We need a driverless, battery-powered flat-deck transporter for 50 t. The first customer moves bulk bags and long steel between two halls. We build these to order, about a dozen a year, each for a different customer, so one design has to suit most of them.

The deck is 12 m by 2.6 m and 750 mm off the floor, to match the loading stands, and it mustn't sink more than 15 mm as the load goes on. Forklifts load one long side at a time. The worst single piece is 50 t on 4 m, and it may sit 150 mm off the centreline. The vehicle must pass a 3.2 m gate and also go sideways into bays 13.5 m long. The slab allows 20 t empty, is dusty, and is out of true by up to 20 mm; the halls run from 0 to 40 °C. I want 20 m a minute laden, stops within 40 mm of the mark, five hours' driving on a charge and a recharge in 3.5 hours. Their charger is 96 V, 250 A. It presses on with two shoes, each 100 mm wide and 24 high, at 200 N, one 64 mm above the other and centred 431 mm above the floor. Both long sides must hold the customer's stakes, 100 mm square tube with a collar. People walk around it, so ISO 3691-4 applies.

Build cost should stay under 350,000 euros. We're steel fabricators with a small machine shop. The cutting table takes 4.5 m by 2.2 m, and we have no machine that could take a finished frame. One fitter does the servicing: side covers of 12 kg at most, and tyres changed without dropping the running gear.

The designer's answer:

## What 70 t on a low deck asks for

At the limits, 20 t of vehicle and 50 t of load stand on the floor. If the load sits 150 mm off centre and the wheel lines are 1,500 mm apart, the heavy side takes 1.2 times its share. Everything except the deck surface must fit under 750 mm.

| Choice | Loser, at the brief's limits | Winner |
|---|---|---|
| Wheels | 8: 70 / 8 = 8.8 t each, over the 7 t of a 400 x 200 polyurethane tyre | 12: 5.8 t, or 20/12 + 1.2 x 50/12 = 6.7 t off centre |
| Steering | A motor and gear on each swivel: six more drives to buy | Two wheels of a bogie turn at different speeds and swing it |
| Springing | Steel springs soft enough for a 20 mm dip sink about 70 mm under 50 t | Plungers on linked oil |
| Swivel cables | A twisted loom: 145° each way at 180° a metre needs 0.8 m of height | A slip ring |

The spring figure comes from the tyres. They have 1.17 t to spare, so 2.3 t a bogie over 20 mm is 1.15 kN/mm, and the payload puts 82 kN on each bogie.

The layout is six identical twin-wheel bogies in three rows, 4,200 apart. Their lines lie 750 from the centre. A row of bags on one half of the deck centres at 735, just inside the wheel line, so loading one side doesn't tip it.

## A frame that is never machined

Two box beams run the full length, each 170 wide and 554 high. If the middle bogies carried nothing, 50 t on the middle 4 m would give 25 t x 4.2 m - 25 t x 1 m = 785 kN m. Over the two beams' 5.4 million mm³ that is 144 MPa, without counting the deck. With equal bogie loads it is 81 MPa. S355 yields at 345 in this thickness; the frame's own weight adds about 16, and weld fatigue has to be worked out.

The cutting table sets the splices: flanges in three lengths of 3,995, webs in four, and the deck in six strips of 2,000. Flange and web seams don't coincide.

Since the welded frame can't go on a mill, its threads are drilled through jigs. The suspension's guide posts have 2.5 mm of radial float on their tie rods, so the sleeves set them before the nuts are tightened. Shims take up the error at the posts' feet.

## Keeping the deck level

Each bogie has two 63 mm plungers. About 64.5 t is sprung, so 64.5 t / 12 = 52.7 kN on 3,117 mm² is 169 bar. Pipes join the twelve plungers in four groups. A corner bogie's pair shares oil with the nearer plunger of the middle bogie. Accumulators spring each group, and a power pack on each side levels it.

Stroke is 30 mm each way, of which 25 is usable. The valves between bogies open only in travel. Standing, the corner bogies are locked, and the deck rests on a base of 1,500 x 8,400.

A rocking axle evens out the two wheels of a bogie: 3° over 600 mm is 31 mm.

## Driving and swinging a bogie

A 9.55 N m motor works through a 50:1 reducer and a 3:1 gear train. At 90% efficiency this gives 1,289 N m a wheel, and 20 rpm, or 25 m/min.

Swinging on the spot is the hard case:

- Tread scrub at a friction of 0.6 is 0.6 x 55.6 kN x 174/4 mm = 1.45 kN m a wheel.
- Over the 300 mm lever and the 200 mm wheel radius, that is 0.97 kN m of wheel torque.
- Rolling drag of 2% adds 0.22, so the need is 1.19 kN m against 1.29 rated.
- At a friction of 1 it is 1.83 kN m, against 1.89 at the drives' torque limit. The reducer then sees about 0.61 of its 0.70 kN m.
- With the load 150 mm off centre and the vehicle at 20 t instead of the estimated 18, the heavy side needs 1.18 times as much. That is 1.40 kN m at a friction of 0.6, above the rated torque and so only for a short swing. At a friction of 1 the reducer would see 0.72, just over its rating.

Full motor peak would exceed the reducer's rating, so the drives limit each motor to 14 N m. That is 0.70 kN m at the reducer, losses left out, and 1.89 at the wheel. The heavy side at a friction of 1 would need 2.16, so there a bogie has to swing as it rolls. The brakes have no such limit: at an emergency stop their 15 N m can put 0.75 kN m on a reducer, which its supplier has to confirm.

A drive on the wheel's own axis would be about 470 long, and the tyres are only 400 apart. One motor therefore lies ahead of the axle and one behind, 300 off it. The idler is what makes that distance. With gear and pinion alone it would be 176, and the motor would run into the opposite tyre.

The stub axle is weakest at the 72 mm groove by the inner bearing: 65.4 kN x 73.5 mm gives 131 MPa. The notch about doubles that, against a yield of some 500 for quenched 42CrMo4 of this size; side forces and fatigue are still to be calculated. The slewing ring's load curve still has to be confirmed by its supplier.

The swivel runs from -105° to 185°. Sideways travel needs 90°; the far end brings the inner wheel to the side for a tyre change.

## Materials and processes at a dozen vehicles a year

Nothing here pays for press dies, and cost favours one bogie design built 72 times a year.

| Pieces | Material | Process and what it asks |
|---|---|---|
| Beams, bulkheads, deck, skins | S355 | Laser-cut flat plate, bevelled at splices, welded |
| Pads, carriers, yokes | S355 | Plasma-cut; carriers and yokes then milled |
| Side covers | Aluminium 5052 | Laser-cut; the largest is 8 kg, in steel 24 |
| Brackets, battery trays | S235 | Laser-cut and bent |
| Hubs, rims, sleeves | S355 | Turned from hollow bar, fits finished in one holding |
| Gears | 16MnCr5 | Hobbed, case hardened, bores or pilots ground |
| Gear cases, 144 a year | Aluminium A356 | Sand-cast with 2° draft: one pattern serves both sides |
| Covers over live parts | PA12 | Powder printed, no mould |

Motors, reducers, slewing rings, tyres, bearings, hydraulics, battery modules, switchgear and scanners are bought.

## Power, charging and cables

Two trays of three 32 V, 350 Ah modules give 96 V and 700 Ah, or 67 kWh. Rolling 70 t takes 13.7 kN x 0.42 m/s = 5.8 kW, about 8 kW with losses and electronics. 80% of the battery lasts nearly 7 hours. Charging at 235 A takes 700 / 235 = 3 hours.

The charging bars are live only while a coded switch reads the charger's tag. Power and signal cables run in separate trays beside the beams, shielded from the wheel wells. At each bogie the motor cables run from a drive panel to the slip ring by a slack bend that takes the suspension stroke. Oil pipes pass through the bulkheads.

## People around it

Four corner scanners and one under each side and each end look all round. Contact edges at the foot guard what the corner scanners' planes pass over. At the ends they alone would come too late for someone lying in the way: an end edge is 84 mm deep, and at 25 m/min the vehicle covers that in 0.2 s. The scanner under each end, which looks out about 125 mm above the floor, stops it sooner. With 0.3 s allowed for the response it runs 125 mm; then twelve brakes of 15 N m, at 150:1, hold back 70 t with 135 kN and stop it in 45 more. The field has to be set to reach 500 mm past the edge, and to draw in only at a creep, so that the vehicle can reach its charger.

Sideways travel rests in the same way on the scanner under each side, since at 25 m/min the vehicle covers a side edge's 100 mm in 0.24 s. That scanner sits 800 mm off the middle and has to see someone lying up to 5.6 m along, where an end scanner's view takes over. Its reach is still to be confirmed.

The edges' depth comes from what stands out above them. At 65 mm on the sides and 32 at the ends, the stake pockets would be 11 mm in front of them and the scanner roofs 28. At 100 and 84 mm the edges stand 24 mm beyond both. They switch within 10 mm, and at a creep of 3 m/min a response of 0.2 s takes 10 more.

Twelve pockets of 101.6 mm inside width are for the stakes, without taking deck area.

## Building and servicing

1. Splice plates on the bench, weld up the frame, relieve stress and paint.
2. Build each bogie with its carrier, but without its motors.
3. Fit cylinders and valves, raise the bogies, shim and bolt the post feet, then fit the motors.
4. Fit the drive panels and power packs, roll in the batteries, fit the cabinet panels, then lay pipes and cables, and fill and bleed the oil.
5. Fit scanners, covers and bumpers, then proof-load.

For a tyre, the fitter takes off the contact edges and bumper rails in front of the arch (at an end arch also the end's edge, which wraps round the corner), then its cover, jacks that side, sets stands under the bulkheads, undoes eight screws and draws rim and tyre out through the arch.

## Check against the brief

| Target | Verdict |
|---|---|
| 50 t, 4 m long, 150 mm off centre | Tyres not shown: 6.7 of 7 t on a level floor with the piece at mid-length, and 220 mm along uses up the rest; its place must be fixed with the buyer, or the tyres be stronger. Beams 144 MPa with the load central; off-centre bending, frame joints and slewing rings to be tested |
| Deck 12 x 2.6 m at 750 | Met |
| Sinks 15 mm at most | Not shown: with idle middle bogies the beams alone would bend 17 mm; deck, oil and tyres have to be reckoned in, then tested |
| 3.2 m gate, 13.5 m bay | Met: 2.88 m by 12.2 m over the contact edges. The gate leaves 0.16 m a side, under ISO 3691-4's 0.5 m, so the buyer must agree to a marked hazard zone |
| 20 t empty | Estimated at 18 t; to be weighed |
| 20 mm floor error | Stroke met, 25 usable; load sharing to be tested |
| 20 m/min | Met: 25 |
| Stops within 40 mm | To be tested |
| Five hours, 3.5 h recharge | Calculated at nearly 7 h and 3 h; to be tested |
| Charger shoes | Height and width met: bars at 399 and 463 mm, 200 x 44. The levelling must hold them within 10 mm, to be tested, and the charger needs a coded tag and a limit of 235 A, the bars' rating; its shoes must also reach 90 mm in past the front edge's nose, which is open until the buyer confirms it |
| Dust, 0 to 40 °C | To be tested |
| Stakes | Fit not shown: 101.6 mm inside for 100, but 0.8% tolerance on both tubes can use that up, so the pockets need a wider tube; side load to be tested |
| ISO 3691-4 | To be assessed. By the sums above, the end scanners stop it in time for someone lying when it drives lengthwise, and at a creep the contact edges do for someone upright; the side scanners' reach for sideways travel is open, and stopping distances are to be tested |
| Covers 12 kg, tyres changed in place | Met: covers 8 kg at most; tyre change as above, with a lifting aid, since a long rail weighs 23 kg and a rim with its tyre 58 |
| 350,000 euros | Not costed, so quotes are needed before release; differential steering, one bogie design and die-free plate serve it |
| One design for most customers | Not shown: their loads, gates and chargers have to be compared with these |

Weak spots, all still open:

- The gear cases hang about 40 mm above the floor; the buyer has to name any sill or rail on the route.
- Stake pockets and scanner brackets stand only 24 mm behind the contact edges' noses. They can still press at a creep on someone who leans over an edge, so the scanners are the real protection there; the assessment to ISO 3691-4 has to show whether that is enough.
- The vehicle must be switched on while it is loaded, so that the middle bogies take their share. Otherwise a corner tyre gets 50/8 + 20/12 = 7.9 t, over its 7; an interlock with the loading stands is needed and isn't in the model yet.
- It refuses to drive with 50 t more than about 200 mm off the centreline or 800 mm off mid-length; the buyer has to say whether the loads keep within that.

Three things hold up the release of the model that follows: that assessment, since people walk around it, the open sums and changes above, and the buyer's word on the charger's reach, the load's place and the route.

design.py (build123d, millimetres) builds the pieces and their assembly, and ends with product, the parts list, where each made piece names the folder of its shop programs. Part 1 of 5:

FILE: design.py
"""Flat-deck transport AGV for 50 t: a welded frame on six differentially steered twin-wheel bogies with hydraulic load sharing."""
from math import acos, asin, ceil, cos, degrees, hypot, radians, sin, tan
from random import Random

from build123d import *


# ---- Body
length, width, height = 12000, 2600, 750
belly = 180  # underside above the floor
end_y, side_x = length / 2, width / 2
floor_t, skin_t, panel_t, web_t, deck_t, flange_t, pad_t, yoke_t = 6.35, 7.94, 9.53, 12.7, 15.88, 19.05, 31.75, 38.1  # stock plate
soffit = height - deck_t
inner_y, inner_x = end_y - skin_t, side_x - skin_t
deck_lengths = 6
corner_cut, corner_leg, corner_r = 100, 60, 16
edge_beam_w, edge_beam_h, edge_beam_wall = 101.6, 152.4, 6.35
rim_z = soffit - edge_beam_h
pocket_out, pocket_w, pocket_h, pocket_pitch, pockets = 114.3, 114.3, 115, 2200, 6

# ---- Frame
row_pitch, line_x, well = 4200, 750, 520  # bogie rows, bogie lines, half a wheel well
rows = (-row_pitch, 0, row_pitch)
flange_x, web_x = (80, 250), (92, 238)  # inner and outer faces of a box beam
flange_lengths, web_lengths = 3, 4
web_z = (belly + flange_t, soffit - flange_t)
cross_y, cross_z, cross_slot, sleeve_proud, sleeve_play = 5760, 460, (127, 304.8), 8, 0.5  # cable way through the beams
station = well + web_t / 2
stations = sorted([y + s * station for y in rows for s in (-1, 1)] + [-row_pitch / 2, row_pitch / 2])
bay_y = (station + row_pitch / 2) / 2
bay_length = row_pitch / 2 - station - web_t
end_bay = row_pitch + well + web_t
cabinet_y, end_rib_y, rib_pitch, rib_h = 5540, 5140, 520, 120
tray_x, tray_w, tray_h, tray_wall, tray_length = 330, 101.6, 38.1, 4.76, 5500
tray_z, tray_window = (470, 570), (110, 75)  # power below, signals above
panel_at, drive_panel_at, panel_size = (660, 415), (1000, 415), (520, 280)  # the drive panels lie within arm's reach of the side
panel_screws = [(u, v) for u in (-245, 245) for v in (-125, 125)]
shield_x, shield_z = 394, 460  # the sheet that shuts the trays off from a wheel well
loom_x, loom_z, loom_d = -92, 650, 76  # the way from a drive panel to its bogie
loom_clamp_ys, loom_clamp_d, clamp_w, clamp_wall, clamp_thread = (495, 300), 60, 20, 4, 14  # the second clamp keeps the loom up, off the swivel's dog
pipe_x, pipe_z, pipe_d, pipe_hole = 205, 672, 12, 20  # the suspension's oil pipes, 12 x 1.5
jack_pad = 200
# Flanges, webs and deck are spliced by full-penetration butt welds (AWS D1.1 B-U3-GF and B-U2-GF): welded from one side, gouged from the other to sound metal, and welded there.
root_face, weld_bevel, backed_bevel = 2, 30, 45  # backed: a side plate's single bevel, with a bulkhead behind it

# ---- Side covers. Each lies flush in a cut-out of the side plate, on a frame that is welded behind it.
opening_z, cover_lap, seam, frame_lap = (248, 542), 28, 2, 9
opening_mid, opening_h, cover_r, opening_r = sum(opening_z) / 2, opening_z[1] - opening_z[0], 6, 25
bay_opening, well_opening, end_opening, end_opening_y = 1300, 900, 660, 5150
cover_t, frame_t = floor_t, floor_t
gasket_w, gasket_t, gasket_gap = 22, 2, skin_t - cover_t  # flat rubber, free and squeezed
sunk_head = 13.44  # ISO 10642 M6
button_y, stop_z, lamp_z = 2040, 425, 480
# A well's opening is an arch, through which a wheel comes out. Its cover has screws at the top and sides and no gasket
well_screws = [(s * u, v) for u, v in ((well_opening / 2 - 30, (opening_h + cover_lap) / 2), ((well_opening + cover_lap) / 2, -opening_h / 2)) for s in (-1, 1)]


def cover_screws(opening):
    """Screws round an opening, from its middle."""
    reach = opening / 2 - 30
    return [(u, s * (opening_h + cover_lap) / 2) for u in ((-reach, 0, reach) if opening > 1000 else (-reach, reach)) for s in (-1, 1)]


# ---- Bumper
rail, rail_wall, bumper_gap = 38.1, 6.35, 150
# The scanners stop the vehicle short of an obstacle, and slow it to 0.05 m/s beside one. The contact edges guard feet and what lies under the scanners' planes.
# They stand 24 beyond the stake pockets and the scanner roofs: they switch within 10, and from that speed it stops in 10 more.
bumper_out, end_bumper_out = 100, 84
rail_z = belly + rail / 2
long_rail, short_rail = row_pitch - bumper_gap / 2, end_y + rail - row_pitch - bumper_gap / 2
bumper_joint, edge_slot, edge_round, edge_nose = 10, 10, 14, (22, 6)  # nose: an end edge's upper and lower bevel
edge_leg = 120  # an end edge is mitred round both corners and runs back this far, so the corners switch and give like its middle
short_edge = short_rail - edge_leg - bumper_joint
# The side rails cross the wheel arches, so they are screwed on, from behind their contact edges
long_rail_ys, short_rail_ys, rail_access = [600 * k for k in range(1, 7)], [row_pitch + 600 + 450 * k for k in range(3)], 14
long_rail_y, short_rail_y = long_rail / 2, end_y + rail - short_rail / 2


def rail_screws(run):
    gaps = ceil((run - 300) / 750)
    return [(k / gaps - 0.5) * (run - 300) for k in range(gaps + 1)]


short_edge_screws, leg_screw = [z + (short_edge - short_rail) / 2 for z in rail_screws(short_edge)], short_rail / 2 - edge_leg / 2


# ---- End faces
door_x, door_z = (215, 957), (255, 615)
door_mid = sum(door_z) / 2
doorway_x, doorway_z = (262, 935), (270, 600)
door_t, door_swing = floor_t, 160
door_gap = skin_t - door_t  # the door lies flush in the end plate, this far from its frame
door_frame_x, door_frame_z, reset_room = (web_x[1], 971), (241, 629), 26
door_seal, seal_strip = ((258, 942), (266, 604)), (10, 2.4)  # inside of the foam seal; its free section
hinge_x, hinge_zs, hinge_size, hinge_leaf_t, knuckle_d = 958, (door_mid - 112, door_mid + 112), 80, 5, 12
hinge_out = knuckle_d / 2 + 1
hinge_screws = [(25, -22), (25, 22)]
latch_x, latch_size, latch_screws, latch_hole = 302, (42, 135), [(0, -50), (0, 50)], 20
tongue_reach, tongue_w, tongue_t, paddle, ramp_drop, ramp_angle = 58, 24, floor_t, (24, 28), 3.5, 10  # paddle: where it starts, and its leading edge
block_at, block_size, block_t = (-428, 431), (370, 170), 25
block_screws = [(u, v) for u in (-165, 165) for v in (-65, 65)]
bar_size, bar_t, bar_pitch, bar_sunk, bar_r, bar_screw_x = (200, 44), 25, 64, 18, 10, 60
dock_at, dock_head, dock_pocket = (-135, 0), (30, 21), (32, 22)  # the dock switch reads the charger's tag through the block
socket_at, socket_size, socket_poles, socket_screw_x = (-815, 390), (104, 55), 40, 44
sign_at, sign_size, rating_at, rating_size, sign_t = (-980, 586), (325, 230), (-1106, 365), (140, 100), 1.21
reset_at = (505, 238)
lidar_x, lidar_z, lidar_shelf, lidar_lead_z = 50, 645, (115, 92, 80), 660  # shelf: width, reach, drop
side_scanner_at, side_lead_z, side_lead_y, side_lead_x = (1230, 800), 26, 42, 1130  # it hangs under a bay's floor and looks out below the bumper
end_scanner_at, end_lead_at = (320, -5930), (320, -5830)  # the same scanner, under a cabinet's floor
shelf_screws = [(-35, -40), (35, -40)]
shelf_holes, foot_thread = 25, 12
screen_at, screen_size, screen_screws = (-620, 450), (300, 230), [(u, v) for u in (-138, 138) for v in (-103, 103)]
rear_stop_at, key_at, sounder_at, beacon_at = (-900, 520), (-900, 430), (-900, 340), (-1040, 520)

# ---- Corner scanners
nest_w, nest_out, nest_z, roof_z, roof_leg = 135, 125, (335, 425), 466, 40
roof_tip, roof_tip_angle = 28, 35  # turned up
bracket_t, bend_r = 4.76, 4.8
nest_screws, roof_screws = [(-32, 400), (32, 400)], [(-32, 492), (32, 492)]
scanner_out, scanner_screw_x, scanner_lead_z, bumper_lead_z = 72, 35, 372, 262
aerial_at, aerial_lead_z = (20, -80), 540

# ---- Wheel and axle, measured along the axle from the middle of the bogie
wheel_d, wheel_w, wheel_pitch, tyre_seat = 400, 200, 600, 305
axle_z = wheel_d / 2
wheel_in, wheel_out = (wheel_pitch - wheel_w) / 2, (wheel_pitch + wheel_w) / 2
house_x, house_y, house_z = wheel_in - 69, 72, 90  # half sizes of the axle housing
plate_out = house_x + flange_t
stub_pilot, stub_flange_d, stub_flange_out, pilot_depth = 70, 180, house_x + 44, 6
stub_circle, stub_spread = 138, 26
stub_screws = [(stub_circle / 2 * sin(radians(a)), s * stub_circle / 2 * cos(radians(a))) for a in (-stub_spread, 0, stub_spread) for s in (-1, 1)]
bearing_bore, bearing_od, bearing_w = 75, 130, 33.25  # ISO 355 taper roller bearing 32215
bearing_in, bearing_out, cup_seat = wheel_in + 25, wheel_in + 140, bearing_od - 0.05  # P7: the cups turn with the hub
seal_bore, seal_w, seal_at = 95, 12, wheel_in + 9  # DIN 3760 shaft seal 95 x 130 x 12
nut_thread, nut_pitch, nut_w, stub_end = 70, 2, 18, bearing_out + 22  # locknut M70 x 2
hub_bore, hub_end, hub_neck, hub_step = 114.3, bearing_out + 15, 177, 247
# The tyre is pressed on a rim, which is screwed to the hub: it comes off without opening the bearings or the gear case.
rim_in, rim_bore, rim_pilot, rim_web, rim_circle, rim_screws = wheel_in + 12, 254, 180, (wheel_in + 82, wheel_in + 107), 215, 8
cap_circle, cap_flange, cap_screws, cap_nose = 152, 10, 4, bearing_out + 2  # the spigot ends 8 from the cup, clear of the cage
ring_groove = (hub_end - 9, hub_end - 4.85, 125.2)  # for an O-ring 124 x 3

# ---- Gear train, in a sealed and vented case with 0.7 L of semi-fluid grease
module, backlash = 4, 0.2
gear_teeth, idler_teeth, pinion_teeth, reducer_ratio = 66, 31, 22, 50
idler_y = module * (gear_teeth + idler_teeth) / 2
motor_y = idler_y + module * (idler_teeth + pinion_teeth) / 2
teeth_in, teeth_out = house_x + 22, house_x + 54
gear_boss, gear_bore, gear_seat, gear_circle, gear_screws, gear_screw_seat = 236, 186, wheel_in + 4, 210, 6, wheel_in - 32
needle_od, idler_pin_d, needle_w = 78, 65, 25  # needle roller bearing NK 65/25
idler_bore = needle_od - 0.04
idler_sunk, idler_head, idler_top, thrust_t = 6, 88, teeth_out + 3.3, 2.66
pinion_back, pinion_floor, washer_t = house_x + 10, house_x + 46, 4
splines, shaft_d, spline_d, spline_w = 8, 36, 42, 7  # ISO 14 spline 8 x 36 x 42
case_r, plate_r, lug_r, case_lug = (142.5, 82.5), (154, 94), (160, 100), 11  # round the wheel and round the pinion: the hollow, the flange, the line of the screws
case_wall, case_draft, case_blend, case_flange, spot_d, spot_depth = 6, 2, 3, 13, 15, 2
case_roof, drum_r, drum_lip, drum_hole = teeth_out + 5, case_r[0] + case_wall, 4, 262
case_seal, case_seal_od, case_seal_w = 250, 280, 15  # DIN 3760 shaft seal 250 x 280 x 15
drum_top, case_seat = case_roof + case_seal_w + drum_lip, case_flange - spot_depth
cord_r, cord_d, cord_groove = (148, 88), 3, (4, 2.3)  # for an O-ring 428 x 3
case_lean = asin((lug_r[0] - lug_r[1]) / motor_y)
case_screws = [(u, s * v) for s in (-1, 1) for u, v in [*[(x + r * cos(radians(a)), r * sin(radians(a))) for x, r, a in ((0, lug_r[0], 157), (0, lug_r[0], 112), (motor_y, lug_r[1], 50))],
                                                        *[(x, (lug_r[0] - x * sin(case_lean)) / cos(case_lean)) for x in (90, 225)]]]
case_dowels, case_dowel_d, case_dowel_l = [(-lug_r[0], 0), (motor_y + lug_r[1], 0)], 8, 24
dowel_fit, dowel_slot = case_dowel_d + 0.03, 2  # the first dowel centres the case; the second only clocks it, in a slot
case_nipple, case_drain, case_breather, case_level = (150, -60), (0, -131), (250, 55), (250, -55)  # it is filled until grease shows at the level plug, and the idler dips
case_ports, port_d, port_pitch, port_boss, port_spot = [case_breather, case_level], 12, 1.5, 30, 22
reducer_d, reducer_pilot, reducer_circle, reducer_sunk = 160, 110, 140, 11
motor_face, motor_square, motor_pilot, motor_circle, motor_flange = house_x - 150, 130, 110, 145, 14  # 130 frame servo flange
reducer_back, planets_z = motor_face + 42, motor_face + 92
motor_tail, brake_tail, encoder_tail, motor_shaft = motor_face - 186, motor_face - 236, motor_face - 272, 22
collar_d, collar_z, collar_screw = 58, (motor_face + 7, motor_face + 25), 19  # the reducer's slit clamping hub
power_socket, brake_socket, feedback_socket = (motor_tail + 40, 95), (motor_tail - 14, 82), (encoder_tail + 18, 75)  # along the axle, above it
motor_torque, motor_limit, motor_rpm, efficiency = 9.55, 14, 3000, 0.9  # limit: set in the drives, to spare the reducers
wheel_ratio = reducer_ratio * gear_teeth / pinion_teeth

# ---- Rocker and yoke
rock, pin_d, rocker_bush_d, rocker_bush_l, rocker_bush_flange = 3, 80, 92, 55, 5.5
leg_y, leg_half = house_y + 6, 76
leg_out = leg_y + yoke_t
keeper_t, keeper_screws, keeper_edge = floor_t, [(-25, 62), (25, 62)], 32
pin_ends = (-leg_out - 2, leg_out + 16)
stop_x, stop_way_z, stop_way_d = 66, 384, 50
rocker_stop_z = axle_z + house_z / cos(radians(rock)) + stop_x * tan(radians(rock))
yoke_z, yoke_d = 421, 490
yoke_top = yoke_z + yoke_t
motor_clamps, motor_clamp_z, motor_clamp_d = [(-104, 150), (104, -150)], 380.5, 24

# ---- Swivel
swivel = (-105, 185)  # it travels within 100 either way; at 180 the inner wheel faces the side, to be changed
dog_set, dog_swing = -sum(swivel) / 2, (swivel[1] - swivel[0]) / 2
ring_od, ring_id, ring_z, ring_h, ring_step, ring_screws = 602, 398, 455, 70, 10, 20  # JB/T 2300 slewing ring 010.30.500
ring_top = ring_z + ring_step + ring_h
outer_circle, inner_circle = 566, 434
carrier_size, carrier_notch, carrier_hole, carrier_t = (640, 1010), (185, 420), 480, yoke_t
carrier_top = 564.75
carrier_z = carrier_top - carrier_t
sleeve_seat = carrier_z + 2
dog_r, dog_head, dog_wing, dog_wing_z = 150, 20, 58, 560
bridge_r, bridge_half, bridge_screws = (55, 190, 290), 70, [(262 * cos(radians(a)), 262 * sin(radians(a))) for a in (126, 162, 198, 234)]
bridge_dowels, dowel_d, dowel_l = [(262 * cos(radians(a)), 262 * sin(radians(a))) for a in (144, 216)], 16, 30
bridge_top, bridge_holds = carrier_top + web_t, [(-205, -100), (-205, 100)]  # two holes hold it on the mill
sensor_module, post_teeth, sensor_teeth, sensor_gear_z = 2, 60, 30, (546, 556)
sensor_x = -sensor_module * (post_teeth + sensor_teeth) / 2
post_seat, post_bore, sensor_circle, sensor_pilot, sensor_shaft, sensor_flat, sensor_hub_z = 70, 56, 48, 36, 10, 4, 566  # 58 mm clamping flange encoder
# The motors' cables cross the swivel by a slip ring, which stands in a cup of the post. Its rotor turns with the post; a fork of the bridge holds its housing by the torque pin, and lets it float
post_floor, post_cup, post_screw_z, post_screw_d, post_screw_l = 486, 92, 477, 8, 25
slip_d, slip_l, slip_collar, slip_spigot_l, slip_flat = 86, 173, (70, 3), 30, (26, 12)  # collar: diameter, height; flat: from the axis, height
slip_foot, slip_top = post_floor - slip_spigot_l, post_floor + slip_collar[1] + slip_l
torque_pin_d, torque_pin_reach, fork_slot, fork_w, fork_r = 12, 56, 12.7, 39, (47, 58)  # fork_r: its tips and the floor of its slot
outlet_turn, outlet_reach, outlet_size = 160, 47, (56, 32)  # the housing's leads leave it sideways, across the loom
loom_corner, loom_r = 118, 80  # the slack bend from there into the loom: its corner from the axis, and its radius
outlet_z = slip_top - outlet_size[1] / 2

# ---- Suspension
# Two plungers a bogie carry the frame on oil. Pipes link the twelve in four groups, each a corner bogie's two and the nearer one of the middle bogie beside it.
# So the frame rests on four points, 1500 x 5600 apart, and the three bogies of a side carry alike: 38 bar empty; 169 bar and 5.7 t a tyre under 50 t.
# Each link has a seat valve that is open only in travel. Standing, the corner bogies' oil is locked, and the deck is loaded on a base of 1500 x 8400.
# Two accumulators spring each group: one from 32 bar (2.3 Hz empty, 4.8 Hz under 50 t), and one from 180 bar, which lets it give 15 more on a twisted floor.
# A power pack on each side fills and drains its two groups by a levelling valve each. Standing, it keeps the accumulators at the corner bogie's pressure while load goes on or off
# (0.5 L and 12 s from empty to 50 t), so the middle bogies take their share and give it up again. With the links open it holds the stroke sensors at mid stroke, and so makes up any seepage from its tank.
# The controller won't drive over 205 bar (50 t more than 200 across or 800 along off the middle; 7 t a tyre is 209), under 15 bar, or with a bogie within 5 of a stop.
stroke, plunger_d, plunger_l, cylinder_d, cylinder_l, cylinder_y, cylinder_ear, cylinder_flange = 30, 63, 90, 90, 104, 283, 58, 12
cylinder_screws = [(0, s * cylinder_y + k * cylinder_ear) for s in (-1, 1) for k in (-1, 1)]
valve_y, valve_size, valve_ears, valve_ear_t, valve_nose = row_pitch / 2, ((-35, 35), (-40, 30), 270), [(0, -55), (0, 45)], 8, 18  # on a bulkhead, measured from the pipe
valve_plug, accumulators, accumulator_size = (0, -26), {"Accumulator": 85, "Ride accumulator": 225}, (130, 180)
pump_outlet, pump_axis, pump_block, pump_foot_t = 25, 100, (120, 90, 160), 6  # the pack's manifold lies between its motor and its tank
pump_motor, pump_tank, pump_screws = (112, 200), (175, 260), [(x, y) for x in (-105, 105) for y in (-60, 60)]
pump_at, pump_sockets = (line_x + pipe_x - pump_outlet, 1500), {"supply": -200, "bus": -140}
feed_at, feed_low, feed_tee = (line_x + 185, 625), 590, 360  # the far group's feed passes under the deck ribs, and crosses the middle well between pad rib and guides
gauge_at, gauge_size, gauge_ears = (80, 345), (50, 40, 45), [(-38, 0), (38, 0)]  # the stroke sensor looks down on the carrier
pad_z = soffit - pad_t
guides = [(x, y) for x in (-255, 255) for y in (-440, 440)]
guide_d, guide_bore, collar_h, guide_foot, tie_rod_l = 60, 25, 12, 384, 390
guide_bush_d, guide_bush_l, wiper_d, wiper_w = 65, 50, 70, 7  # ISO 3547 wrapped bush 60 x 65 x 50; rod wiper 60 x 70 x 7
guide_sleeve_d, guide_sleeve_bore, guide_sleeve_z, guide_flange_d, guide_flange_t, guide_circle, guide_nipple_z = 82, 63.5, (guide_foot + stroke, 656), 126, 18, 108, 485
stay_size, stay_clear, stay_t, shim_t, ledge_size = (600, 119), 450, flange_t, 1.9, (350, 70)  # the stays tie the posts' feet to the bulkheads
stay_screws = [(x, well - ledge_size[1] / 2) for x in (-144, -48, 48, 144)]
pad_vents, carrier_vents = [(x, y) for x in (-120, 120) for y in (-280, 280)], [(x, y) for x in (-296, 296) for y in (-165, 165)]  # they vent and drain the plates, and hold them on the mill
pad_rib_x, pad_rib_z, bump_foot = 150, 625, (270, 320)

# ---- Battery: each tray rolls out sideways between two guides
battery_x, battery_tray, battery_lip, battery_tab = 800, (860, 1280), 58, (100, 71)  # a tab at each end of a lip: length, height
battery_back, battery_front = battery_x - battery_tray[0] / 2, battery_x + battery_tray[0] / 2
battery_rail_h, battery_rail_w, battery_rail_x, battery_rail_y = 69.85, 19.05, (battery_back, 1280), 500
roller_d, roller_w, roller_proud, roller_xs = 35, 18, 3, [415 + 200 * k for k in range(5)]  # cam follower KR 35
roller_shank, roller_plain, roller_reach, roller_shoulder = 16, 15.5, 32.5, 27.6  # its stud: a plain shank for a 16 H7 hole, then M16 x 1.5 for its nut
battery_z = belly + floor_t + battery_rail_h + roller_proud
battery_guide, battery_play, battery_draw, back_stop = (152.4, 38.1), 3, 400, (60, 100)  # drawn by 400, the tray still has its weight behind the last roller
battery_stops = [battery_back + battery_tab[0] + battery_draw + 6, battery_front - battery_tab[0] / 2]  # the out-stop screw, and the lock screw
lock_notch = (13, battery_lip + 5)  # in each front tab, width and floor: the lock screw stands in it and clamps the tray on its rollers
battery_stop_h, battery_t, module_ear_t = 14, panel_t, 11
module_x, module_size, module_pitch, module_ear, pole_at, pole_h = -45, (700, 390, 230), 400, 368, (270, 150), 12
pole_cover, pole_cover_screws, bms_x, hood_wall = (80, 595, 40), [(x, y) for x in (-50, 50) for y in (100, 500)], 170, 3
handle_x, handle_y, handle_ear, handle_h = 395, 300, 110, 70
copper_t = floor_t

# ---- Electrics: width, height, depth and sockets of each bought case
cases = {
    "Servo drive": (110, 200, 60, {"motor": (-25, 75), "feedback": (25, 75), "supply": (-25, -75), "bus": (25, -75)}),
    "Branch fuse": (90, 90, 50, {"plus in": (-33, 28), "plus on": (-11, 28), "minus in": (11, 28), "minus on": (33, 28), 0: (-15, -28), 1: (15, -28), "pump": (0, 0)}),
    "Terminal block": (130, 65, 40, {k: (15 * (k % 8) - 52.5, 20 * (k // 8) - 20) for k in range(24)}),
    "Precharge unit": (70, 70, 45, {"in": (-22, 22), "out": (22, 22), "battery": (-22, 0), "minus": (22, 0), "coil": (22, -22), "sense": (0, -22), "fused": (-22, -22)}),
    "Insulation monitor": (70, 60, 50, {"sense": (-22, 12), "frame": (0, -14), "alarm": (22, 12)}),
    **{name: (120, 110, 80, {"in +": (35, 30), "in -": (35, -30), "out +": (-35, 30), "out -": (-35, -30), "coil": (0, 0), **more})
       for name, more in (("Bar switch", {"mirror": (0, 30), "sense": (0, -30)}), ("Socket switch", {}))},
    "Bar monitor": (45, 60, 50, {"sense": (0, 14), "alarm": (0, -14)}),
    "Brake contactor": (45, 80, 90, {"in": (0, 26), "coil": (0, 0), "out": (0, -26)}),
    "Pack switch": (80, 220, 130, {"in +": (0, -90), "in -": (0, 90), "out +": (0, -25), "out -": (0, 25), "modules": (-25, 58), "bus": (-25, -58)}),
    "Computer": (190, 100, 65, {"supply": (-70, -32), "bus": (-35, -32), "screen": (0, -32), "lidar": (35, -32), "radio": (70, -32), "far lidar": (70, 32)}),
    "Converter": (190, 80, 45, {"in": (-75, 0), "out": (75, 0)}),
    "Safety controller": (110, 100, 75, {"loop": (-30, -32), "bus": (0, -32), "radio": (30, -32), "charge": (-30, 32), 0: (0, 32), 1: (30, 32)}),
    "Radio receiver": (80, 60, 40, {"aerial": (-22, 0), "data": (0, 0), "stop": (22, 0)}),
}
case_ear, socket_h = 8, 10
switch_ear, stud_u, stud_w, switch_pitch, plus_row, minus_row, low_row = 44, 18, 70, 95, 120, 16, -91
busbar_w, busbar_pitch = 25, 30
board_size, board_t, board_at, power_board_at, spacer_h = (110, 90), 1.6, (170, 55), (165, low_row), 10
plug_h = 8
board_holes = [(u, v) for u in (-50, 50) for v in (-40, 40)]
board_plugs = {"supply": (-25, -37), "bus": (15, -37), "outputs": (-22, 37), "inputs": (20, 37)}
drive_layout = [("Servo drive", -175, 0), ("Servo drive", -50, 0), ("Branch fuse", 60, 60), ("Terminal block", 140, -75)]
power_outline, control_outline = ((-265, 395), (-140, 180)), ((-260, 335), (-140, 140))
power_layout = [("Precharge unit", 55, minus_row), ("Insulation monitor", -165, low_row), ("Bar monitor", -90, low_row), ("Terminal block", 15, low_row), ("Bar switch", 325, 100), ("Socket switch", 325, -60)]
pack_layout = [("Pack switch", 385, 0)]
control_layout = [("Computer", -135, 62), ("Converter", -135, -66), ("Safety controller", 35, 62), ("Terminal block", 50, -66), ("Radio receiver", 185, -66), ("Brake contactor", 300, 62), ("Brake contactor", 300, -66)]
first_switch = -2 * switch_pitch
switch_layout = [(name, first_switch + k * switch_pitch, plus_row) for k, name in enumerate(("Main fuse", "Isolator", "Contactor", "Contactor", "Trunk fuse"))] + [("Trunk fuse", -first_switch, minus_row)]
stud = lambda k, s: (switch_layout[k][1] + s * stud_u, switch_layout[k][2])  # s: -1 on the battery's side of a device, 1 on the drives'
busbar_tap = lambda k: (first_switch + k * busbar_pitch, minus_row)
insulators, feed_taps = [busbar_tap(0), busbar_tap(4)], [stud(3, 1), stud(4, -1), stud(5, -1)]
lug_t, lug_w, lug_reach, lug_h, post_h = 4, 22, 24, 30, 42
on_copper = stud_w + copper_t
# The screws that carry plug posts: where the lowest post lies, the screw's length, and for each cable the way that its post points.
terminals = [((*stud(0, -1), stud_w), 20, {"right pack +": 90, "left pack +": -90}), ((*stud(2, -1), on_copper), 25, {"bar +": 90, "socket +": -90}),
             ((*stud(4, 1), stud_w), 16, {"right trunk +": 90}), ((*stud(5, 1), stud_w), 16, {"left trunk +": 90}),
             ((*busbar_tap(1), on_copper), 25, {"right pack -": -90, "right trunk -": 90}), ((*busbar_tap(2), on_copper), 25, {"left pack -": -90, "left trunk -": 90}), ((*busbar_tap(3), on_copper), 25, {"bar -": -90, "socket -": 90})]
plug_posts = {name: (u, v + lug_reach * way / 90, w + k * lug_t + post_h) for (u, v, w), _, ways in terminals for k, (name, way) in enumerate(ways.items())}
# The shroud covers all bare copper; only the insulated posts and the isolator's handle stand out of it.
shroud_u, shroud_v, shroud_h, shroud_slot = (-232, 232), (-39, 177), 107, (-25, 11)  # slot: the thin leads' way out, too narrow for a finger
shroud_screws = [(u, v) for u in (-241, 241) for v in (0, 85)]
spindle_at, spindle_d, spindle_square, spindle_top = (0, -22), 16, 10, shroud_h + 13

# ---- Load: two rows of woven bags. Each kind has rows of height, x from and to, y from and to, and fullness (2 is round, 6 nearly square);
# how far its corners stand above its rim; the depth of its upright pleats and of its level folds; and for each loop its place, heading and lean.
bag_x, bag_pitch, bag_sides, bag_rings, loop_size, strap = 735, 1340, 48, 20, (150, 440), (90, 8)
bag_kinds = {
    "Slumped bag": ([(0, -520, 600, -530, 520, 7), (90, -610, 630, -570, 590, 5), (250, -600, 630, -540, 600, 4), (420, -500, 610, -470, 580, 3.5), (560, -360, 570, -400, 540, 3),
                     (700, -260, 510, -330, 490, 3), (840, -160, 440, -250, 420, 3), (930, -20, 360, -160, 320, 2.5)], 20, 64, 22,
                    [((270, -90, 960), 40, -28), ((380, -160, 690), 60, -22), ((150, 250, 780), 100, 10), ((-90, -110, 720), 140, -40)]),
    "Tall bag": ([(0, -500, 480, -520, 520, 5), (120, -570, 560, -590, 590, 4), (400, -600, 590, -620, 620, 3.5), (700, -560, 570, -590, 590, 3.5), (920, -490, 510, -530, 530, 4), (1080, -410, 430, -470, 470, 5)],
                 130, 60, 12, [((-330, -400, 1150), 80, 3), ((340, -400, 1140), 20, -5), ((350, 400, 1130), 150, 8), ((-330, 400, 1080), 60, -6)]),
    "Squat bag": ([(0, -440, 560, -460, 500, 5), (70, -500, 770, -500, 570, 4), (290, -630, 770, -520, 600, 4), (520, -720, 760, -500, 610, 4), (680, -740, 700, -470, 590, 4), (760, -700, 600, -420, 540, 4)],
                  90, 22, 28, [((-480, 200, 810), 20, 30), ((360, -330, 900), 0, -50), ((490, -320, 750), 40, -35), ((-260, -300, 760), 10, 62)]),
    "Bulk bag": ([(0, -480, 500, -520, 520, 5), (110, -570, 590, -590, 590, 4), (400, -610, 630, -620, 620, 3.5), (650, -570, 600, -580, 580, 3.5), (870, -460, 500, -480, 480, 4)],
                 90, 48, 18, [((-380, -400, 920), 30, 25), ((410, -400, 880), 130, 35), ((410, 400, 870), 40, -40), ((-380, 400, 920), 120, -8)]),
    "Leaning bag": ([(0, -300, 560, -520, 520, 5), (120, -410, 650, -590, 590, 4), (430, -470, 670, -620, 620, 3.5), (720, -390, 690, -580, 580, 3.5), (900, -230, 650, -480, 480, 4)],
                    90, 52, 16, [((-120, -400, 1060), 80, 6), ((520, -400, 900), 10, -45), ((560, 400, 920), 140, 30), ((-150, 400, 1020), 20, 18)]),
}
bag_load = {-1: ("Slumped", "Tall", "Tall", "Bulk", "Bulk", "Bulk", "Bulk", "Bulk", "Bulk"), 1: ("Squat", "Leaning", "Bulk", "Leaning", "Bulk", "Leaning", "Bulk", "Bulk", "Bulk")}  # left and right, from the front

relief_w, vent_d, mouth, lead_d = 3, 6.8, 0.8, 22  # grinding relief, drain hole, lead-in; hole for a split grommet, which passes an M12 plug
press_fit, close_in = 0.09, 0.1  # a pressed bush is bored over size by what it closes in
coarse = {3: 0.5, 4: 0.7, 5: 0.8, 6: 1, 8: 1.25, 10: 1.5, 12: 1.75, 16: 2, 20: 2.5}
tap_drill = {3: 2.5, 4: 3.3, 5: 4.2, 6: 5, 8: 6.8, 10: 8.5, 12: 10.2, 16: 14, 20: 17.5}
clear = {3: 3.4, 4: 4.5, 5: 5.5, 6: 6.6, 8: 9, 10: 11, 12: 13.5, 16: 17.5, 20: 22}
LOW = (Align.CENTER, Align.CENTER, Align.MIN)


def on_circle(d, count, start=0):
    return [(d / 2 * cos(radians(start + 360 * k / count)), d / 2 * sin(radians(start + 360 * k / count))) for k in range(count)]


def shifted(points, origin):
    return [(origin[0] + u, origin[1] + v) for u, v in points]


def beside_dog(side, radial, across):
    """A point on the carrier, measured from the dog's centre line at the end of its swing."""
    a = radians(dog_swing)
    return radial * cos(a) - across * sin(a), side * (radial * sin(a) + across * cos(a))


limit_switches = [beside_dog(s, dog_r + flange_t / 2, dog_head + 28) for s in (-1, 1)]


def ear_holes(layout):
    return [(u, v + s * (cases[name][1] / 2 + case_ear if name in cases else switch_ear)) for name, u, v in layout for s in (-1, 1)]


# ---- Features
def patch(us, vs, r=0, mode=Mode.ADD):
    """A rectangle between two pairs of coordinates."""
    with Locations((sum(us) / 2, sum(vs) / 2)):
        size = abs(us[1] - us[0]), abs(vs[1] - vs[0])
        RectangleRounded(*size, r, mode=mode) if r else Rectangle(*size, mode=mode)


def window(middle, size, r):
    with Locations(middle):
        RectangleRounded(*size, r, mode=Mode.SUBTRACT)


def holes(points, d):
    """Round holes in a sketch."""
    with Locations(*points):
        Circle(d / 2, mode=Mode.SUBTRACT)


def boss(points, d, z0, z1, mode=Mode.ADD):
    with Locations(*[(u, v, min(z0, z1)) for u, v in points]):
        Cylinder(d / 2, abs(z1 - z0), align=LOW, mode=mode)


def bore(points, d, z0, z1):
    boss(points, d, z0, z1, Mode.SUBTRACT)


def lead_in(faces, d):
    """The chamfer at the mouth of a bore that goes in against the normal of its plane."""
    with Locations(*[face.location * Pos(0, 0, -mouth) for face in faces]):
        Cone(d / 2, d / 2 + mouth, mouth, align=LOW, mode=Mode.SUBTRACT)


def drill_depth(d, depth):
    return depth + 3 * coarse[d]


def tapped(faces, d, depth):
    """Blind threads, each going in against the normal of its plane, with the tap drill's run-out and point."""
    core, floor = tap_drill[d] / 2, drill_depth(d, depth)
    for face in faces:
        with BuildSketch(Plane(face.origin, x_dir=face.x_dir, z_dir=-face.y_dir)) as half:
            Polygon((0, 0), (0, -floor - core / tan(radians(59))), (core, -floor), (core, -depth), (d / 2, -depth), (d / 2, 0), align=None)
        revolve(half.sketch, Axis(face.origin, face.z_dir), mode=Mode.SUBTRACT)


def faces_at(points, z, way=1):
    return [Plane((u, v, z), z_dir=(0, 0, way)) for u, v in points]


def chamfered(profile):
    """The corners (diameter, z) of a turned profile; a third number chamfers that corner."""
    out = []
    for k, (d, z, *cut) in enumerate(profile):
        for other in (profile[k - 1], profile[(k + 1) % len(profile)]) if cut else ():
            f = cut[0] / hypot((other[0] - d) / 2, other[1] - z)
            out.append((d + (other[0] - d) * f, z + (other[1] - z) * f))
        if not cut:
            out.append((d, z))
    return out


def half_section(profile):
    with BuildSketch(Plane.XZ) as half:
        with BuildLine():
            Polyline([(d / 2, z) for d, z in chamfered(profile)], close=True)
        make_face()
    return half.sketch


def grinding_relief(d, z, way):
    """A round groove in the seat d, against the shoulder at z; way points along the seat."""
    with BuildSketch(Plane.XZ) as groove:
        with Locations((d / 2 + relief_w / 2, z + way * relief_w / 2)):
            SlotCenterToCenter(relief_w, relief_w)
    revolve(groove.sketch, Axis.Z, mode=Mode.SUBTRACT)


def involute_outline(m, teeth, play):
    """A spur gear of 20 degrees, with a tooth on +x."""
    pitch = m * teeth / 2
    base, tip, root = pitch * cos(radians(20)), pitch + m, pitch - 1.25 * m
    involute = lambda r: degrees(tan(acos(min(base / r, 1))) - acos(min(base / r, 1)))
    half = lambda r: 90 / teeth - degrees(play / 2 / pitch) + involute(pitch) - involute(r)
    spot = lambda r, a: (r * cos(radians(a)), r * sin(radians(a)))
    start = max(base, root)
    radii = [start + (tip - start) * (k / 4) ** 1.5 for k in range(5)]
    foot = half(start) + degrees(0.37 * m / root) * (base - root > m / 2)  # the hob leaves a fillet under a small wheel's flanks
    edges = []
    for k in range(teeth):
        a = 360 * k / teeth
        for s in (-1, 1):
            edges.append(Edge.make_spline([Vector(spot(r, a + s * half(r))) for r in radii]))
            if foot > half(start):
                edges.append(Edge.make_three_point_arc(spot(root, a + s * foot), spot(root + 0.2 * m, a + s * (0.75 * half(base) + 0.25 * foot)), spot(base, a + s * half(base))))
            elif root < base:
                edges.append(Edge.make_line(spot(root, a + s * half(base)), spot(base, a + s * half(base))))
        edges.append(Edge.make_three_point_arc(spot(tip, a - half(tip)), spot(tip, a), spot(tip, a + half(tip))))
        edges.append(Edge.make_three_point_arc(spot(root, a + foot), spot(root, a + 180 / teeth), spot(root, a + 360 / teeth - foot)))
    return Face(Wire(edges))


def teeth(m, count, z0, z1, play=backlash):
    extrude(Pos(0, 0, z0) * involute_outline(m, count, play), z1 - z0, dir=(0, 0, 1))


def bent_section(outside, t, r, plane):
    """Sheet that follows a line, lying to its left, and turns left at each corner."""
    line = [Vector(p) for p in outside]
    left = [Vector(0, 0, 1).cross((b - a).normalized()) for a, b in zip(line, line[1:])]
    inside = [p + (a + b) * (t / (1 + a.dot(b))) for p, a, b in zip(line, [left[0], *left], [*left, left[-1]])]
    with BuildSketch(plane) as section:
        with BuildLine():
            FilletPolyline(*line, radius=r + t)
            FilletPolyline(*inside, radius=r)
            Line(line[0], inside[0])
            Line(line[-1], inside[-1])
        make_face()
    return section.sketch


def pear(r0, r1, apart, mode=Mode.ADD):
    """Two circles, on the origin and on +x, and their tangents."""
    s = (r0 - r1) / apart
    c = cos(asin(s))
    a, b = (r0 * s, r0 * c), (apart + r1 * s, r1 * c)
    a2, b2 = (a[0], -a[1]), (b[0], -b[1])
    add(Face(Wire([Edge.make_three_point_arc(a, (-r0, 0), a2), Edge.make_line(a2, b2), Edge.make_three_point_arc(b2, (apart + r1, 0), b), Edge.make_line(b, a)])), mode=mode)


def box_section(w, h, wall):
    RectangleRounded(w, h, 2 * wall)
    RectangleRounded(w - 2 * wall, h - 2 * wall, wall, mode=Mode.SUBTRACT)


def weld_bevels(ends, t, faces, angle=weld_bevel):
    """Bevels a plate's ends for butt welds. ends: each its x and the way that it faces; faces: 1 for the top, -1 for the underside."""
    deep = (t - root_face) / len(faces)
    with BuildSketch(Plane.XZ) as wedges:
        for x, way in ends:
            for s in faces:
                z = t * (s > 0)
                Polygon(*[(x, z), (x - way * deep * tan(radians(angle)), z), (x, z - s * deep)][::way * s], align=None)
    extrude(wedges.sketch, width, both=True, mode=Mode.SUBTRACT)


# ---- Frame pieces. Upright plates are drawn at their height above the floor.
deck_run, flange_run, web_run = length / deck_lengths, 2 * inner_y / flange_lengths, 2 * inner_y / web_lengths
deck_seams, flange_seams, web_seams = [(-deck_run / 2, -1), (deck_run / 2, 1)], [(-flange_run / 2, -1), (flange_run / 2, 1)], [(0, -1), (web_run, 1)]
end_web_seams, side_seams, DOUBLE_V = [(web_run, -1)], [(-station, -1), (station, 1)], (-1, 1)


def deck_plate(seams):
    with BuildPart() as deck:
        with BuildSketch():
            Rectangle(deck_run, width)
        extrude(amount=deck_t)
        weld_bevels(seams, deck_t, [-1])
    return deck.part


def make_deck_plate():
    return deck_plate(deck_seams)


def make_end_deck_plate():
    return deck_plate(deck_seams[1:])


def make_beam_flange():
    with BuildPart() as flange:
        with BuildSketch():
            Rectangle(flange_run, flange_x[1] - flange_x[0])
        extrude(amount=flange_t)
        weld_bevels(flange_seams, flange_t, DOUBLE_V)
    return flange.part


def make_middle_web():
    with BuildPart() as web:
        with BuildSketch():
            patch((0, web_run), web_z)
        extrude(amount=web_t)
        weld_bevels(web_seams, web_t, DOUBLE_V)
    return web.part


def make_end_web():
    with BuildPart() as web:
        with BuildSketch():
            patch((web_run, inner_y), web_z)
            window((cross_y, cross_z + sleeve_play), [size + 2 * sleeve_play for size in cross_slot], 2 * floor_t + sleeve_play)  # the sleeve lies on its sill
        extrude(amount=web_t)
        weld_bevels(end_web_seams, web_t, DOUBLE_V)
    return web.part


def make_cable_sleeve():
    with BuildPart() as sleeve:
        with BuildSketch():
            box_section(*cross_slot, floor_t)
        extrude(amount=web_x[1] - web_x[0] + 2 * sleeve_proud)
    return sleeve.part


def make_diaphragm():
    with BuildPart() as diaphragm:
        with BuildSketch() as outline:
            patch((web_x[0] + web_t, web_x[1] - web_t), web_z)
            chamfer(outline.vertices(), 15)  # clears the beam's seams and vents its cells
        extrude(amount=web_t)
    return diaphragm.part


def make_beam_tie():
    with BuildPart() as tie:
        with BuildSketch() as outline:
            patch((-web_x[0], web_x[0]), web_z)
            chamfer(outline.vertices(), 15)
        extrude(amount=web_t)
    return tie.part


def cross_member(bottom):
    """The outline between the main beam and the side, notched for the flanges and the edge beam."""
    patch((web_x[1], inner_x), (bottom, soffit))
    patch((inner_x - edge_beam_w, inner_x), (rim_z, soffit), mode=Mode.SUBTRACT)
    for zs in ((belly, web_z[0] + 12), (web_z[1] - 12, soffit)):
        patch((web_x[1], flange_x[1]), zs, mode=Mode.SUBTRACT)


def tray_wall_outline(bottom):
    cross_member(bottom)
    for z in tray_z:
        window((tray_x, z + tray_window[1] / 2), tray_window, 4)


def make_bulkhead():
    with BuildPart() as bulkhead:
        with BuildSketch():
            tray_wall_outline(belly)
            holes([(line_x + pipe_x, pipe_z)], pipe_hole)
        extrude(amount=web_t)
    return bulkhead.part


def make_panel_bulkhead():
    with BuildPart() as bulkhead:
        add(make_bulkhead())
        bore([(line_x + loom_x, loom_z)], loom_d, 0, web_t)
        bore([feed_at], pipe_hole, 0, web_t)
        bore(shifted(panel_screws, drive_panel_at), 8, 0, web_t)
    return bulkhead.part


valve_screws = shifted(valve_ears, (line_x + pipe_x, pipe_z))


def make_valve_bulkhead():
    with BuildPart() as bulkhead:
        add(make_bulkhead())
        bore(valve_screws, 8, 0, web_t)
    return bulkhead.part


def make_cabinet_wall():
    with BuildPart() as wall:
        with BuildSketch():
            tray_wall_outline(belly + floor_t)
            holes(shifted(panel_screws, panel_at), 8)
        extrude(amount=web_t)
    return wall.part


def make_deck_rib():
    with BuildPart() as rib:
        with BuildSketch():
            cross_member(soffit - rib_h)
            holes([(line_x + pipe_x, pipe_z)], pipe_hole)
        extrude(amount=web_t)
    return rib.part


def make_edge_beam():
    with BuildPart() as beam:
        with BuildSketch():
            box_section(edge_beam_w, edge_beam_h, edge_beam_wall)
        extrude(amount=inner_y)
    return beam.part


def make_cable_tray():
    with BuildPart() as tray:
        with BuildSketch():
            patch((-tray_w / 2, tray_w / 2), (0, tray_h))
            patch((tray_wall - tray_w / 2, tray_w / 2 - tray_wall), (tray_wall, tray_h), mode=Mode.SUBTRACT)
        extrude(amount=tray_length)
    return tray.part


def make_tray_shield():
    with BuildPart() as shield:
        extrude(bent_section([(web_x[1], shield_z), (shield_x, shield_z), (shield_x, soffit)], bracket_t, bend_r, Plane.XY), 2 * well, dir=(0, 0, 1))
    return shield.part


def make_slot_floor():
    """It shuts the slot between the main beams, into which the cabinets' cable way opens."""
    with BuildPart() as floor:
        with BuildSketch():
            patch((-web_x[0], web_x[0]), (end_bay, inner_y))
        extrude(amount=floor_t)
    return floor.part


# A pad lies face down, with its x along the vehicle.
pad_posts, cylinder_thread = [(y, x) for x, y in guides], 16
pad_taps = [(5, 12, [(y, x) for x, y in shifted(gauge_ears, gauge_at)]), (8, clamp_thread, [(y, loom_x) for y in loom_clamp_ys]), (10, cylinder_thread, [(y, x) for x, y in cylinder_screws])]


def make_bogie_pad():
    with BuildPart() as pad:
        with BuildSketch():
            Rectangle(2 * well, carrier_size[0])
            holes(pad_posts, 20)
            holes(pad_vents, vent_d)
        extrude(amount=pad_t)
        for d, depth, points in pad_taps:
            tapped(faces_at(points, pad_t), d, depth)
    return pad.part


def make_pad_rib():
    with BuildPart() as rib:
        with BuildSketch():
            patch((-well, well), (pad_rib_z, pad_z))
            for s in (-1, 1):  # the feet end the bump stroke
                patch([s * y for y in bump_foot], (carrier_top + stroke, pad_rib_z))
            holes([(-cylinder_y, pipe_z), (cylinder_y, pipe_z)], pipe_hole)
        extrude(amount=flange_t)
    return rib.part


def make_stay_ledge():
    with BuildPart() as ledge:
        with BuildSketch():
            patch((-ledge_size[0] / 2, ledge_size[0] / 2), (well - ledge_size[1], well))
            holes(stay_screws, 16)
        extrude(amount=flange_t)
    return ledge.part


def make_bay_floor():
    with BuildPart() as floor:
        with BuildSketch():
            patch((flange_x[1], inner_x), (-bay_length / 2, bay_length / 2))
        extrude(amount=floor_t)
    return floor.part


pump_floor_screws, side_scanner_screws = shifted(pump_screws, pump_at), shifted([(0, -shelf_holes), (0, shelf_holes)], side_scanner_at)
side_lead_at, from_bay = (side_lead_x, side_scanner_at[1]), (0, -bay_y)


def make_pump_floor():
    with BuildPart() as floor:
        add(make_bay_floor())
        for points, d in ((pump_floor_screws, clear[8]), (side_scanner_screws, clear[5]), ([side_lead_at], lead_d)):
            bore(shifted(points, from_bay), d, 0, floor_t)
    return floor.part


def make_end_floor():
    cut = corner_cut + 4
    with BuildPart() as floor:
        with BuildSketch():
            Polygon((flange_x[1], end_bay), (inner_x, end_bay), (inner_x, inner_y - cut), (inner_x - cut, inner_y), (flange_x[1], inner_y), align=None)
        extrude(amount=floor_t)
    return floor.part


end_scanner_screws = shifted([(-shelf_holes, 0), (shelf_holes, 0)], end_scanner_at)


def make_scanner_floor():
    """An end floor with a scanner under it; it is laid face down, which turns its y round."""
    with BuildPart() as floor:
        add(make_end_floor())
        for points, d in ((end_scanner_screws, clear[5]), ([end_lead_at], lead_d)):
            bore([(x, -y) for x, y in points], d, 0, floor_t)
    return floor.part


def make_jack_pad():
    with BuildPart() as pad:
        with BuildSketch():
            RectangleRounded(jack_pad, jack_pad, 20)
        extrude(amount=deck_t)
    return pad.part


roller_axis = battery_rail_h / 2 + roller_proud - roller_d / 2
roller_holes = [x - battery_rail_x[0] for x in roller_xs]


def make_battery_rail():
    with BuildPart() as runner:
        with BuildSketch():
            Rectangle(battery_rail_w, battery_rail_h)
        extrude(amount=battery_rail_x[1] - battery_rail_x[0])
        with Locations(*[(0, roller_axis, z) for z in roller_holes]):
            Cylinder(roller_shank / 2, battery_rail_w, rotation=(0, 90, 0), mode=Mode.SUBTRACT)
    return runner.part


guide_taps = [x - battery_rail_x[0] for x in battery_stops]

def make_battery_guide():
    """Its web guides a tray and its flange holds it down; the bevelled end leads it in. Turned over, it serves the other side."""
    (w, h), run = battery_guide, battery_rail_x[1] - battery_rail_x[0]
    with BuildPart() as guide:
        with BuildSketch():
            patch((-w / 2, w / 2), (0, h))
            patch((floor_t - w / 2, w / 2 - floor_t), (floor_t, h), mode=Mode.SUBTRACT)
        extrude(amount=run)
        with BuildSketch(Plane.YZ):
            Polygon((0, run), (h, run - h), (h, run), align=None)
        extrude(amount=w, both=True, mode=Mode.SUBTRACT)
        with Locations(*[(0, battery_stop_h, z) for z in guide_taps]):
            Cylinder(6, w, rotation=(0, 90, 0), mode=Mode.SUBTRACT)
    return guide.part


def make_battery_stop():
    with BuildPart() as stop:
        with BuildSketch() as outline:
            patch((-back_stop[0] / 2, back_stop[0] / 2), (0, back_stop[1]))
            fillet(outline.vertices().group_by(Axis.Y)[-1], 8)
        extrude(amount=web_t)
    return stop.part


cut_out_lap, frame_w = cover_lap + seam, cover_lap + seam + frame_lap


def side_opening(y, opening):
    window((y, opening_mid), (opening + 2 * cut_out_lap, opening_h + 2 * cut_out_lap), cover_r + seam)


def cover_frame(opening):
    with BuildPart() as frame:
        with BuildSketch():
            RectangleRounded(opening + 2 * frame_w, opening_h + 2 * frame_w, cover_r)
            window((0, 0), (opening, opening_h), opening_r)
            holes(cover_screws(opening), 6)
        extrude(amount=frame_t)
    return frame.part


def make_bay_frame():
    return cover_frame(bay_opening)


def make_end_frame():
    return cover_frame(end_opening)


def make_well_frame():
    with BuildPart() as frame:
        with BuildSketch():
            patch((-well_opening / 2 - frame_w, well_opening / 2 + frame_w), (belly + seam - opening_mid, opening_h / 2 + frame_w), cover_r)
            patch((-well_opening / 2, well_opening / 2), (-opening_mid, opening_h / 2), opening_r, Mode.SUBTRACT)
            holes(well_screws, 6)
        extrude(amount=frame_t)
    return frame.part


def make_well_side():
    with BuildPart() as side:
        with BuildSketch():
            patch((-station, station), (belly, soffit))
            patch((-well_opening / 2 - cut_out_lap, well_opening / 2 + cut_out_lap), (0, opening_z[1] + cut_out_lap), cover_r + seam, Mode.SUBTRACT)
        extrude(amount=skin_t)
        weld_bevels(side_seams, skin_t, [1], backed_bevel)
    return side.part


def make_bay_side():
    with BuildPart() as side:
        with BuildSketch():
            patch((station, row_pitch - station), (belly, soffit))
            for y in (bay_y, row_pitch - bay_y):
                side_opening(y, bay_opening)
            holes([(button_y, stop_z), (button_y, lamp_z)], 22)
            holes([(y, rail_z) for y in long_rail_ys], 8)
        extrude(amount=skin_t)
    return side.part


def make_end_side():
    with BuildPart() as side:
        with BuildSketch():
            patch((row_pitch + station, end_y - corner_cut - corner_leg), (belly, soffit))
            patch((row_pitch + station, inner_y), (rim_z, soffit))
            side_opening(end_opening_y, end_opening)
            holes([(y, rail_z) for y in short_rail_ys], 8)
        extrude(amount=skin_t)
    return side.part


end_screws = [p for z in hinge_zs for p in shifted(hinge_screws, (hinge_x, z))] + shifted(shelf_screws, (lidar_x, lidar_z))
socket_screws = shifted([(-socket_screw_x, 0), (socket_screw_x, 0)], socket_at)
rear_buttons = [rear_stop_at, key_at, sounder_at, beacon_at]


def end_face():
    half = side_x - corner_cut - corner_leg
    patch((-half, half), (belly, soffit))
    patch((-side_x, side_x), (rim_z, soffit))
    patch((door_x[0] - seam, door_x[1] + seam), (door_z[0] - seam, door_z[1] + seam), cover_r + seam, Mode.SUBTRACT)
    holes(end_screws, 6)
    holes([(lidar_x, lidar_lead_z)], lead_d)
    holes([reset_at], 16)


def make_front_plate():
    with BuildPart() as front:
        with BuildSketch():
            end_face()
            window(block_at, (2 * bar_screw_x + 60, bar_pitch + 50), 12)
            holes(shifted(block_screws, block_at), 8)
            holes(shifted([dock_at], block_at), 22)
            window(socket_at, (socket_poles + 24, 30), 8)
            holes(socket_screws, 5)
        extrude(amount=skin_t)
    return front.part


def make_rear_plate():
    with BuildPart() as rear:
        with BuildSketch():
            end_face()
            window(screen_at, (screen_size[0] - 44, screen_size[1] - 44), 4)
            holes(shifted(screen_screws, screen_at), 5)
            holes(rear_buttons, 22)
        extrude(amount=skin_t)
    return rear.part


def make_door_frame():
    with BuildPart() as frame:
        with BuildSketch():
            patch(door_frame_x, door_frame_z, cover_r)
            patch(doorway_x, doorway_z, 12, Mode.SUBTRACT)
            holes([reset_at], reset_room)
        extrude(amount=frame_t)
    return frame.part


corner_half, corner_wing = corner_cut / 2 ** 0.5, corner_leg / 2 ** 0.5
corner_line = [(-corner_half - corner_wing, corner_wing), (-corner_half, 0), (corner_half, 0), (corner_half + corner_wing, corner_wing)]
corner_leads = [(0, scanner_lead_z), (0, bumper_lead_z), (0, aerial_lead_z)]


def make_corner_plate():
    with BuildPart() as corner:
        extrude(bent_section(corner_line, skin_t, corner_r, Plane.XY.offset(belly)), rim_z - belly, dir=(0, 0, 1))
        with BuildSketch(Plane.XZ):
            for points, d in ((nest_screws, 8), (roof_screws, 6), (corner_leads, lead_d)):
                with Locations(*points):
                    Circle(d / 2)
        extrude(amount=-skin_t, mode=Mode.SUBTRACT)
    return corner.part


def make_corner_gusset():
    with BuildPart() as gusset:
        with BuildSketch():
            Polygon((0, 0), (corner_cut, 0), (0, corner_cut), align=None)
        extrude(amount=floor_t)
    return gusset.part


def make_stake_pocket():
    with BuildPart() as pocket:
        with BuildSketch():
            box_section(pocket_out, pocket_w, floor_t)
        extrude(amount=pocket_h)
    return pocket.part


# Each rail: its length, the threads for its contact edges, and the holes that fix it.
rails = {"long": (long_rail, rail_screws(long_rail), [y - long_rail_y for y in long_rail_ys]),
         "short": (short_rail, [*short_edge_screws, leg_screw], [y - short_rail_y for y in short_rail_ys]),
         "end": (width, rail_screws(width), [])}


def bumper_rail(run, threads, fixings):
    with BuildPart() as tube:
        with BuildSketch():
            box_section(rail, rail, rail_wall)
        extrude(amount=run / 2, both=True)
        for d, depth, zs in ((6, rail_wall + 1, threads), (rail_access, rail / 2, fixings), (clear[8], rail, fixings)):
            for z in zs:
                with Locations(Plane((rail / 2, 0, z), z_dir=(1, 0, 0))):
                    Hole(d / 2, depth)
    return tube.part


def make_long_rail():
    return bumper_rail(*rails["long"])


def make_short_rail():
    return bumper_rail(*rails["short"])


def make_end_rail():
    return bumper_rail(*rails["end"])


# ---- Covers, doors and brackets
def cover_outline(opening, screws):
    RectangleRounded(opening + 2 * cover_lap, opening_h + 2 * cover_lap, cover_r)
    holes(screws, clear[6])


covers = {"Bay": (bay_opening, cover_screws(bay_opening), cover_t), "End": (end_opening, cover_screws(end_opening), cover_t), "Well": (well_opening, well_screws, skin_t)}


def flush_cover(opening, screws, t):
    with BuildPart() as lid:
        with BuildSketch():
            cover_outline(opening, screws)
        extrude(amount=t)
        with Locations(*faces_at(screws, t)):
            CounterSinkHole(clear[6] / 2, sunk_head / 2, t, 90)
    return lid.part


def make_bay_cover():
    return flush_cover(*covers["Bay"])


def make_well_cover():
    return flush_cover(*covers["Well"])


def make_end_cover():
    return flush_cover(*covers["End"])


door_screws = [(hinge_x - u, z + v) for z in hinge_zs for u, v in hinge_screws]


def make_door():
    with BuildPart() as door:
        with BuildSketch():
            patch(door_x, door_z, cover_r)
            holes(door_screws, 6)
            holes([(latch_x, door_mid)], latch_hole)
            holes(shifted(latch_screws, (latch_x, door_mid)), clear[5])
        extrude(amount=door_t)
    return door.part


def make_latch_tongue():
    edge, (root, lead) = tongue_w / 2, paddle
    with BuildPart() as tongue:
        with BuildSketch():
            patch((-tongue_reach, edge), (-edge, edge), 8)
            patch((-tongue_reach, -root), (-edge, lead), 8)
            Rectangle(8.3, 8.3, mode=Mode.SUBTRACT)  # on the lock's 8 mm square
        extrude(amount=tongue_t)
        with BuildSketch(Plane.YZ):  # the ramp draws the door onto its seal
            Polygon((lead, tongue_t - ramp_drop), (lead, tongue_t), (lead - ramp_drop / tan(radians(ramp_angle)), tongue_t), align=None)
        extrude(amount=tongue_reach, both=True, mode=Mode.SUBTRACT)
    return tongue.part


nest_h, nest_set = nest_z[1] - nest_z[0], bracket_t + bend_r
nest_tab = nest_w - 2 * nest_set - 6
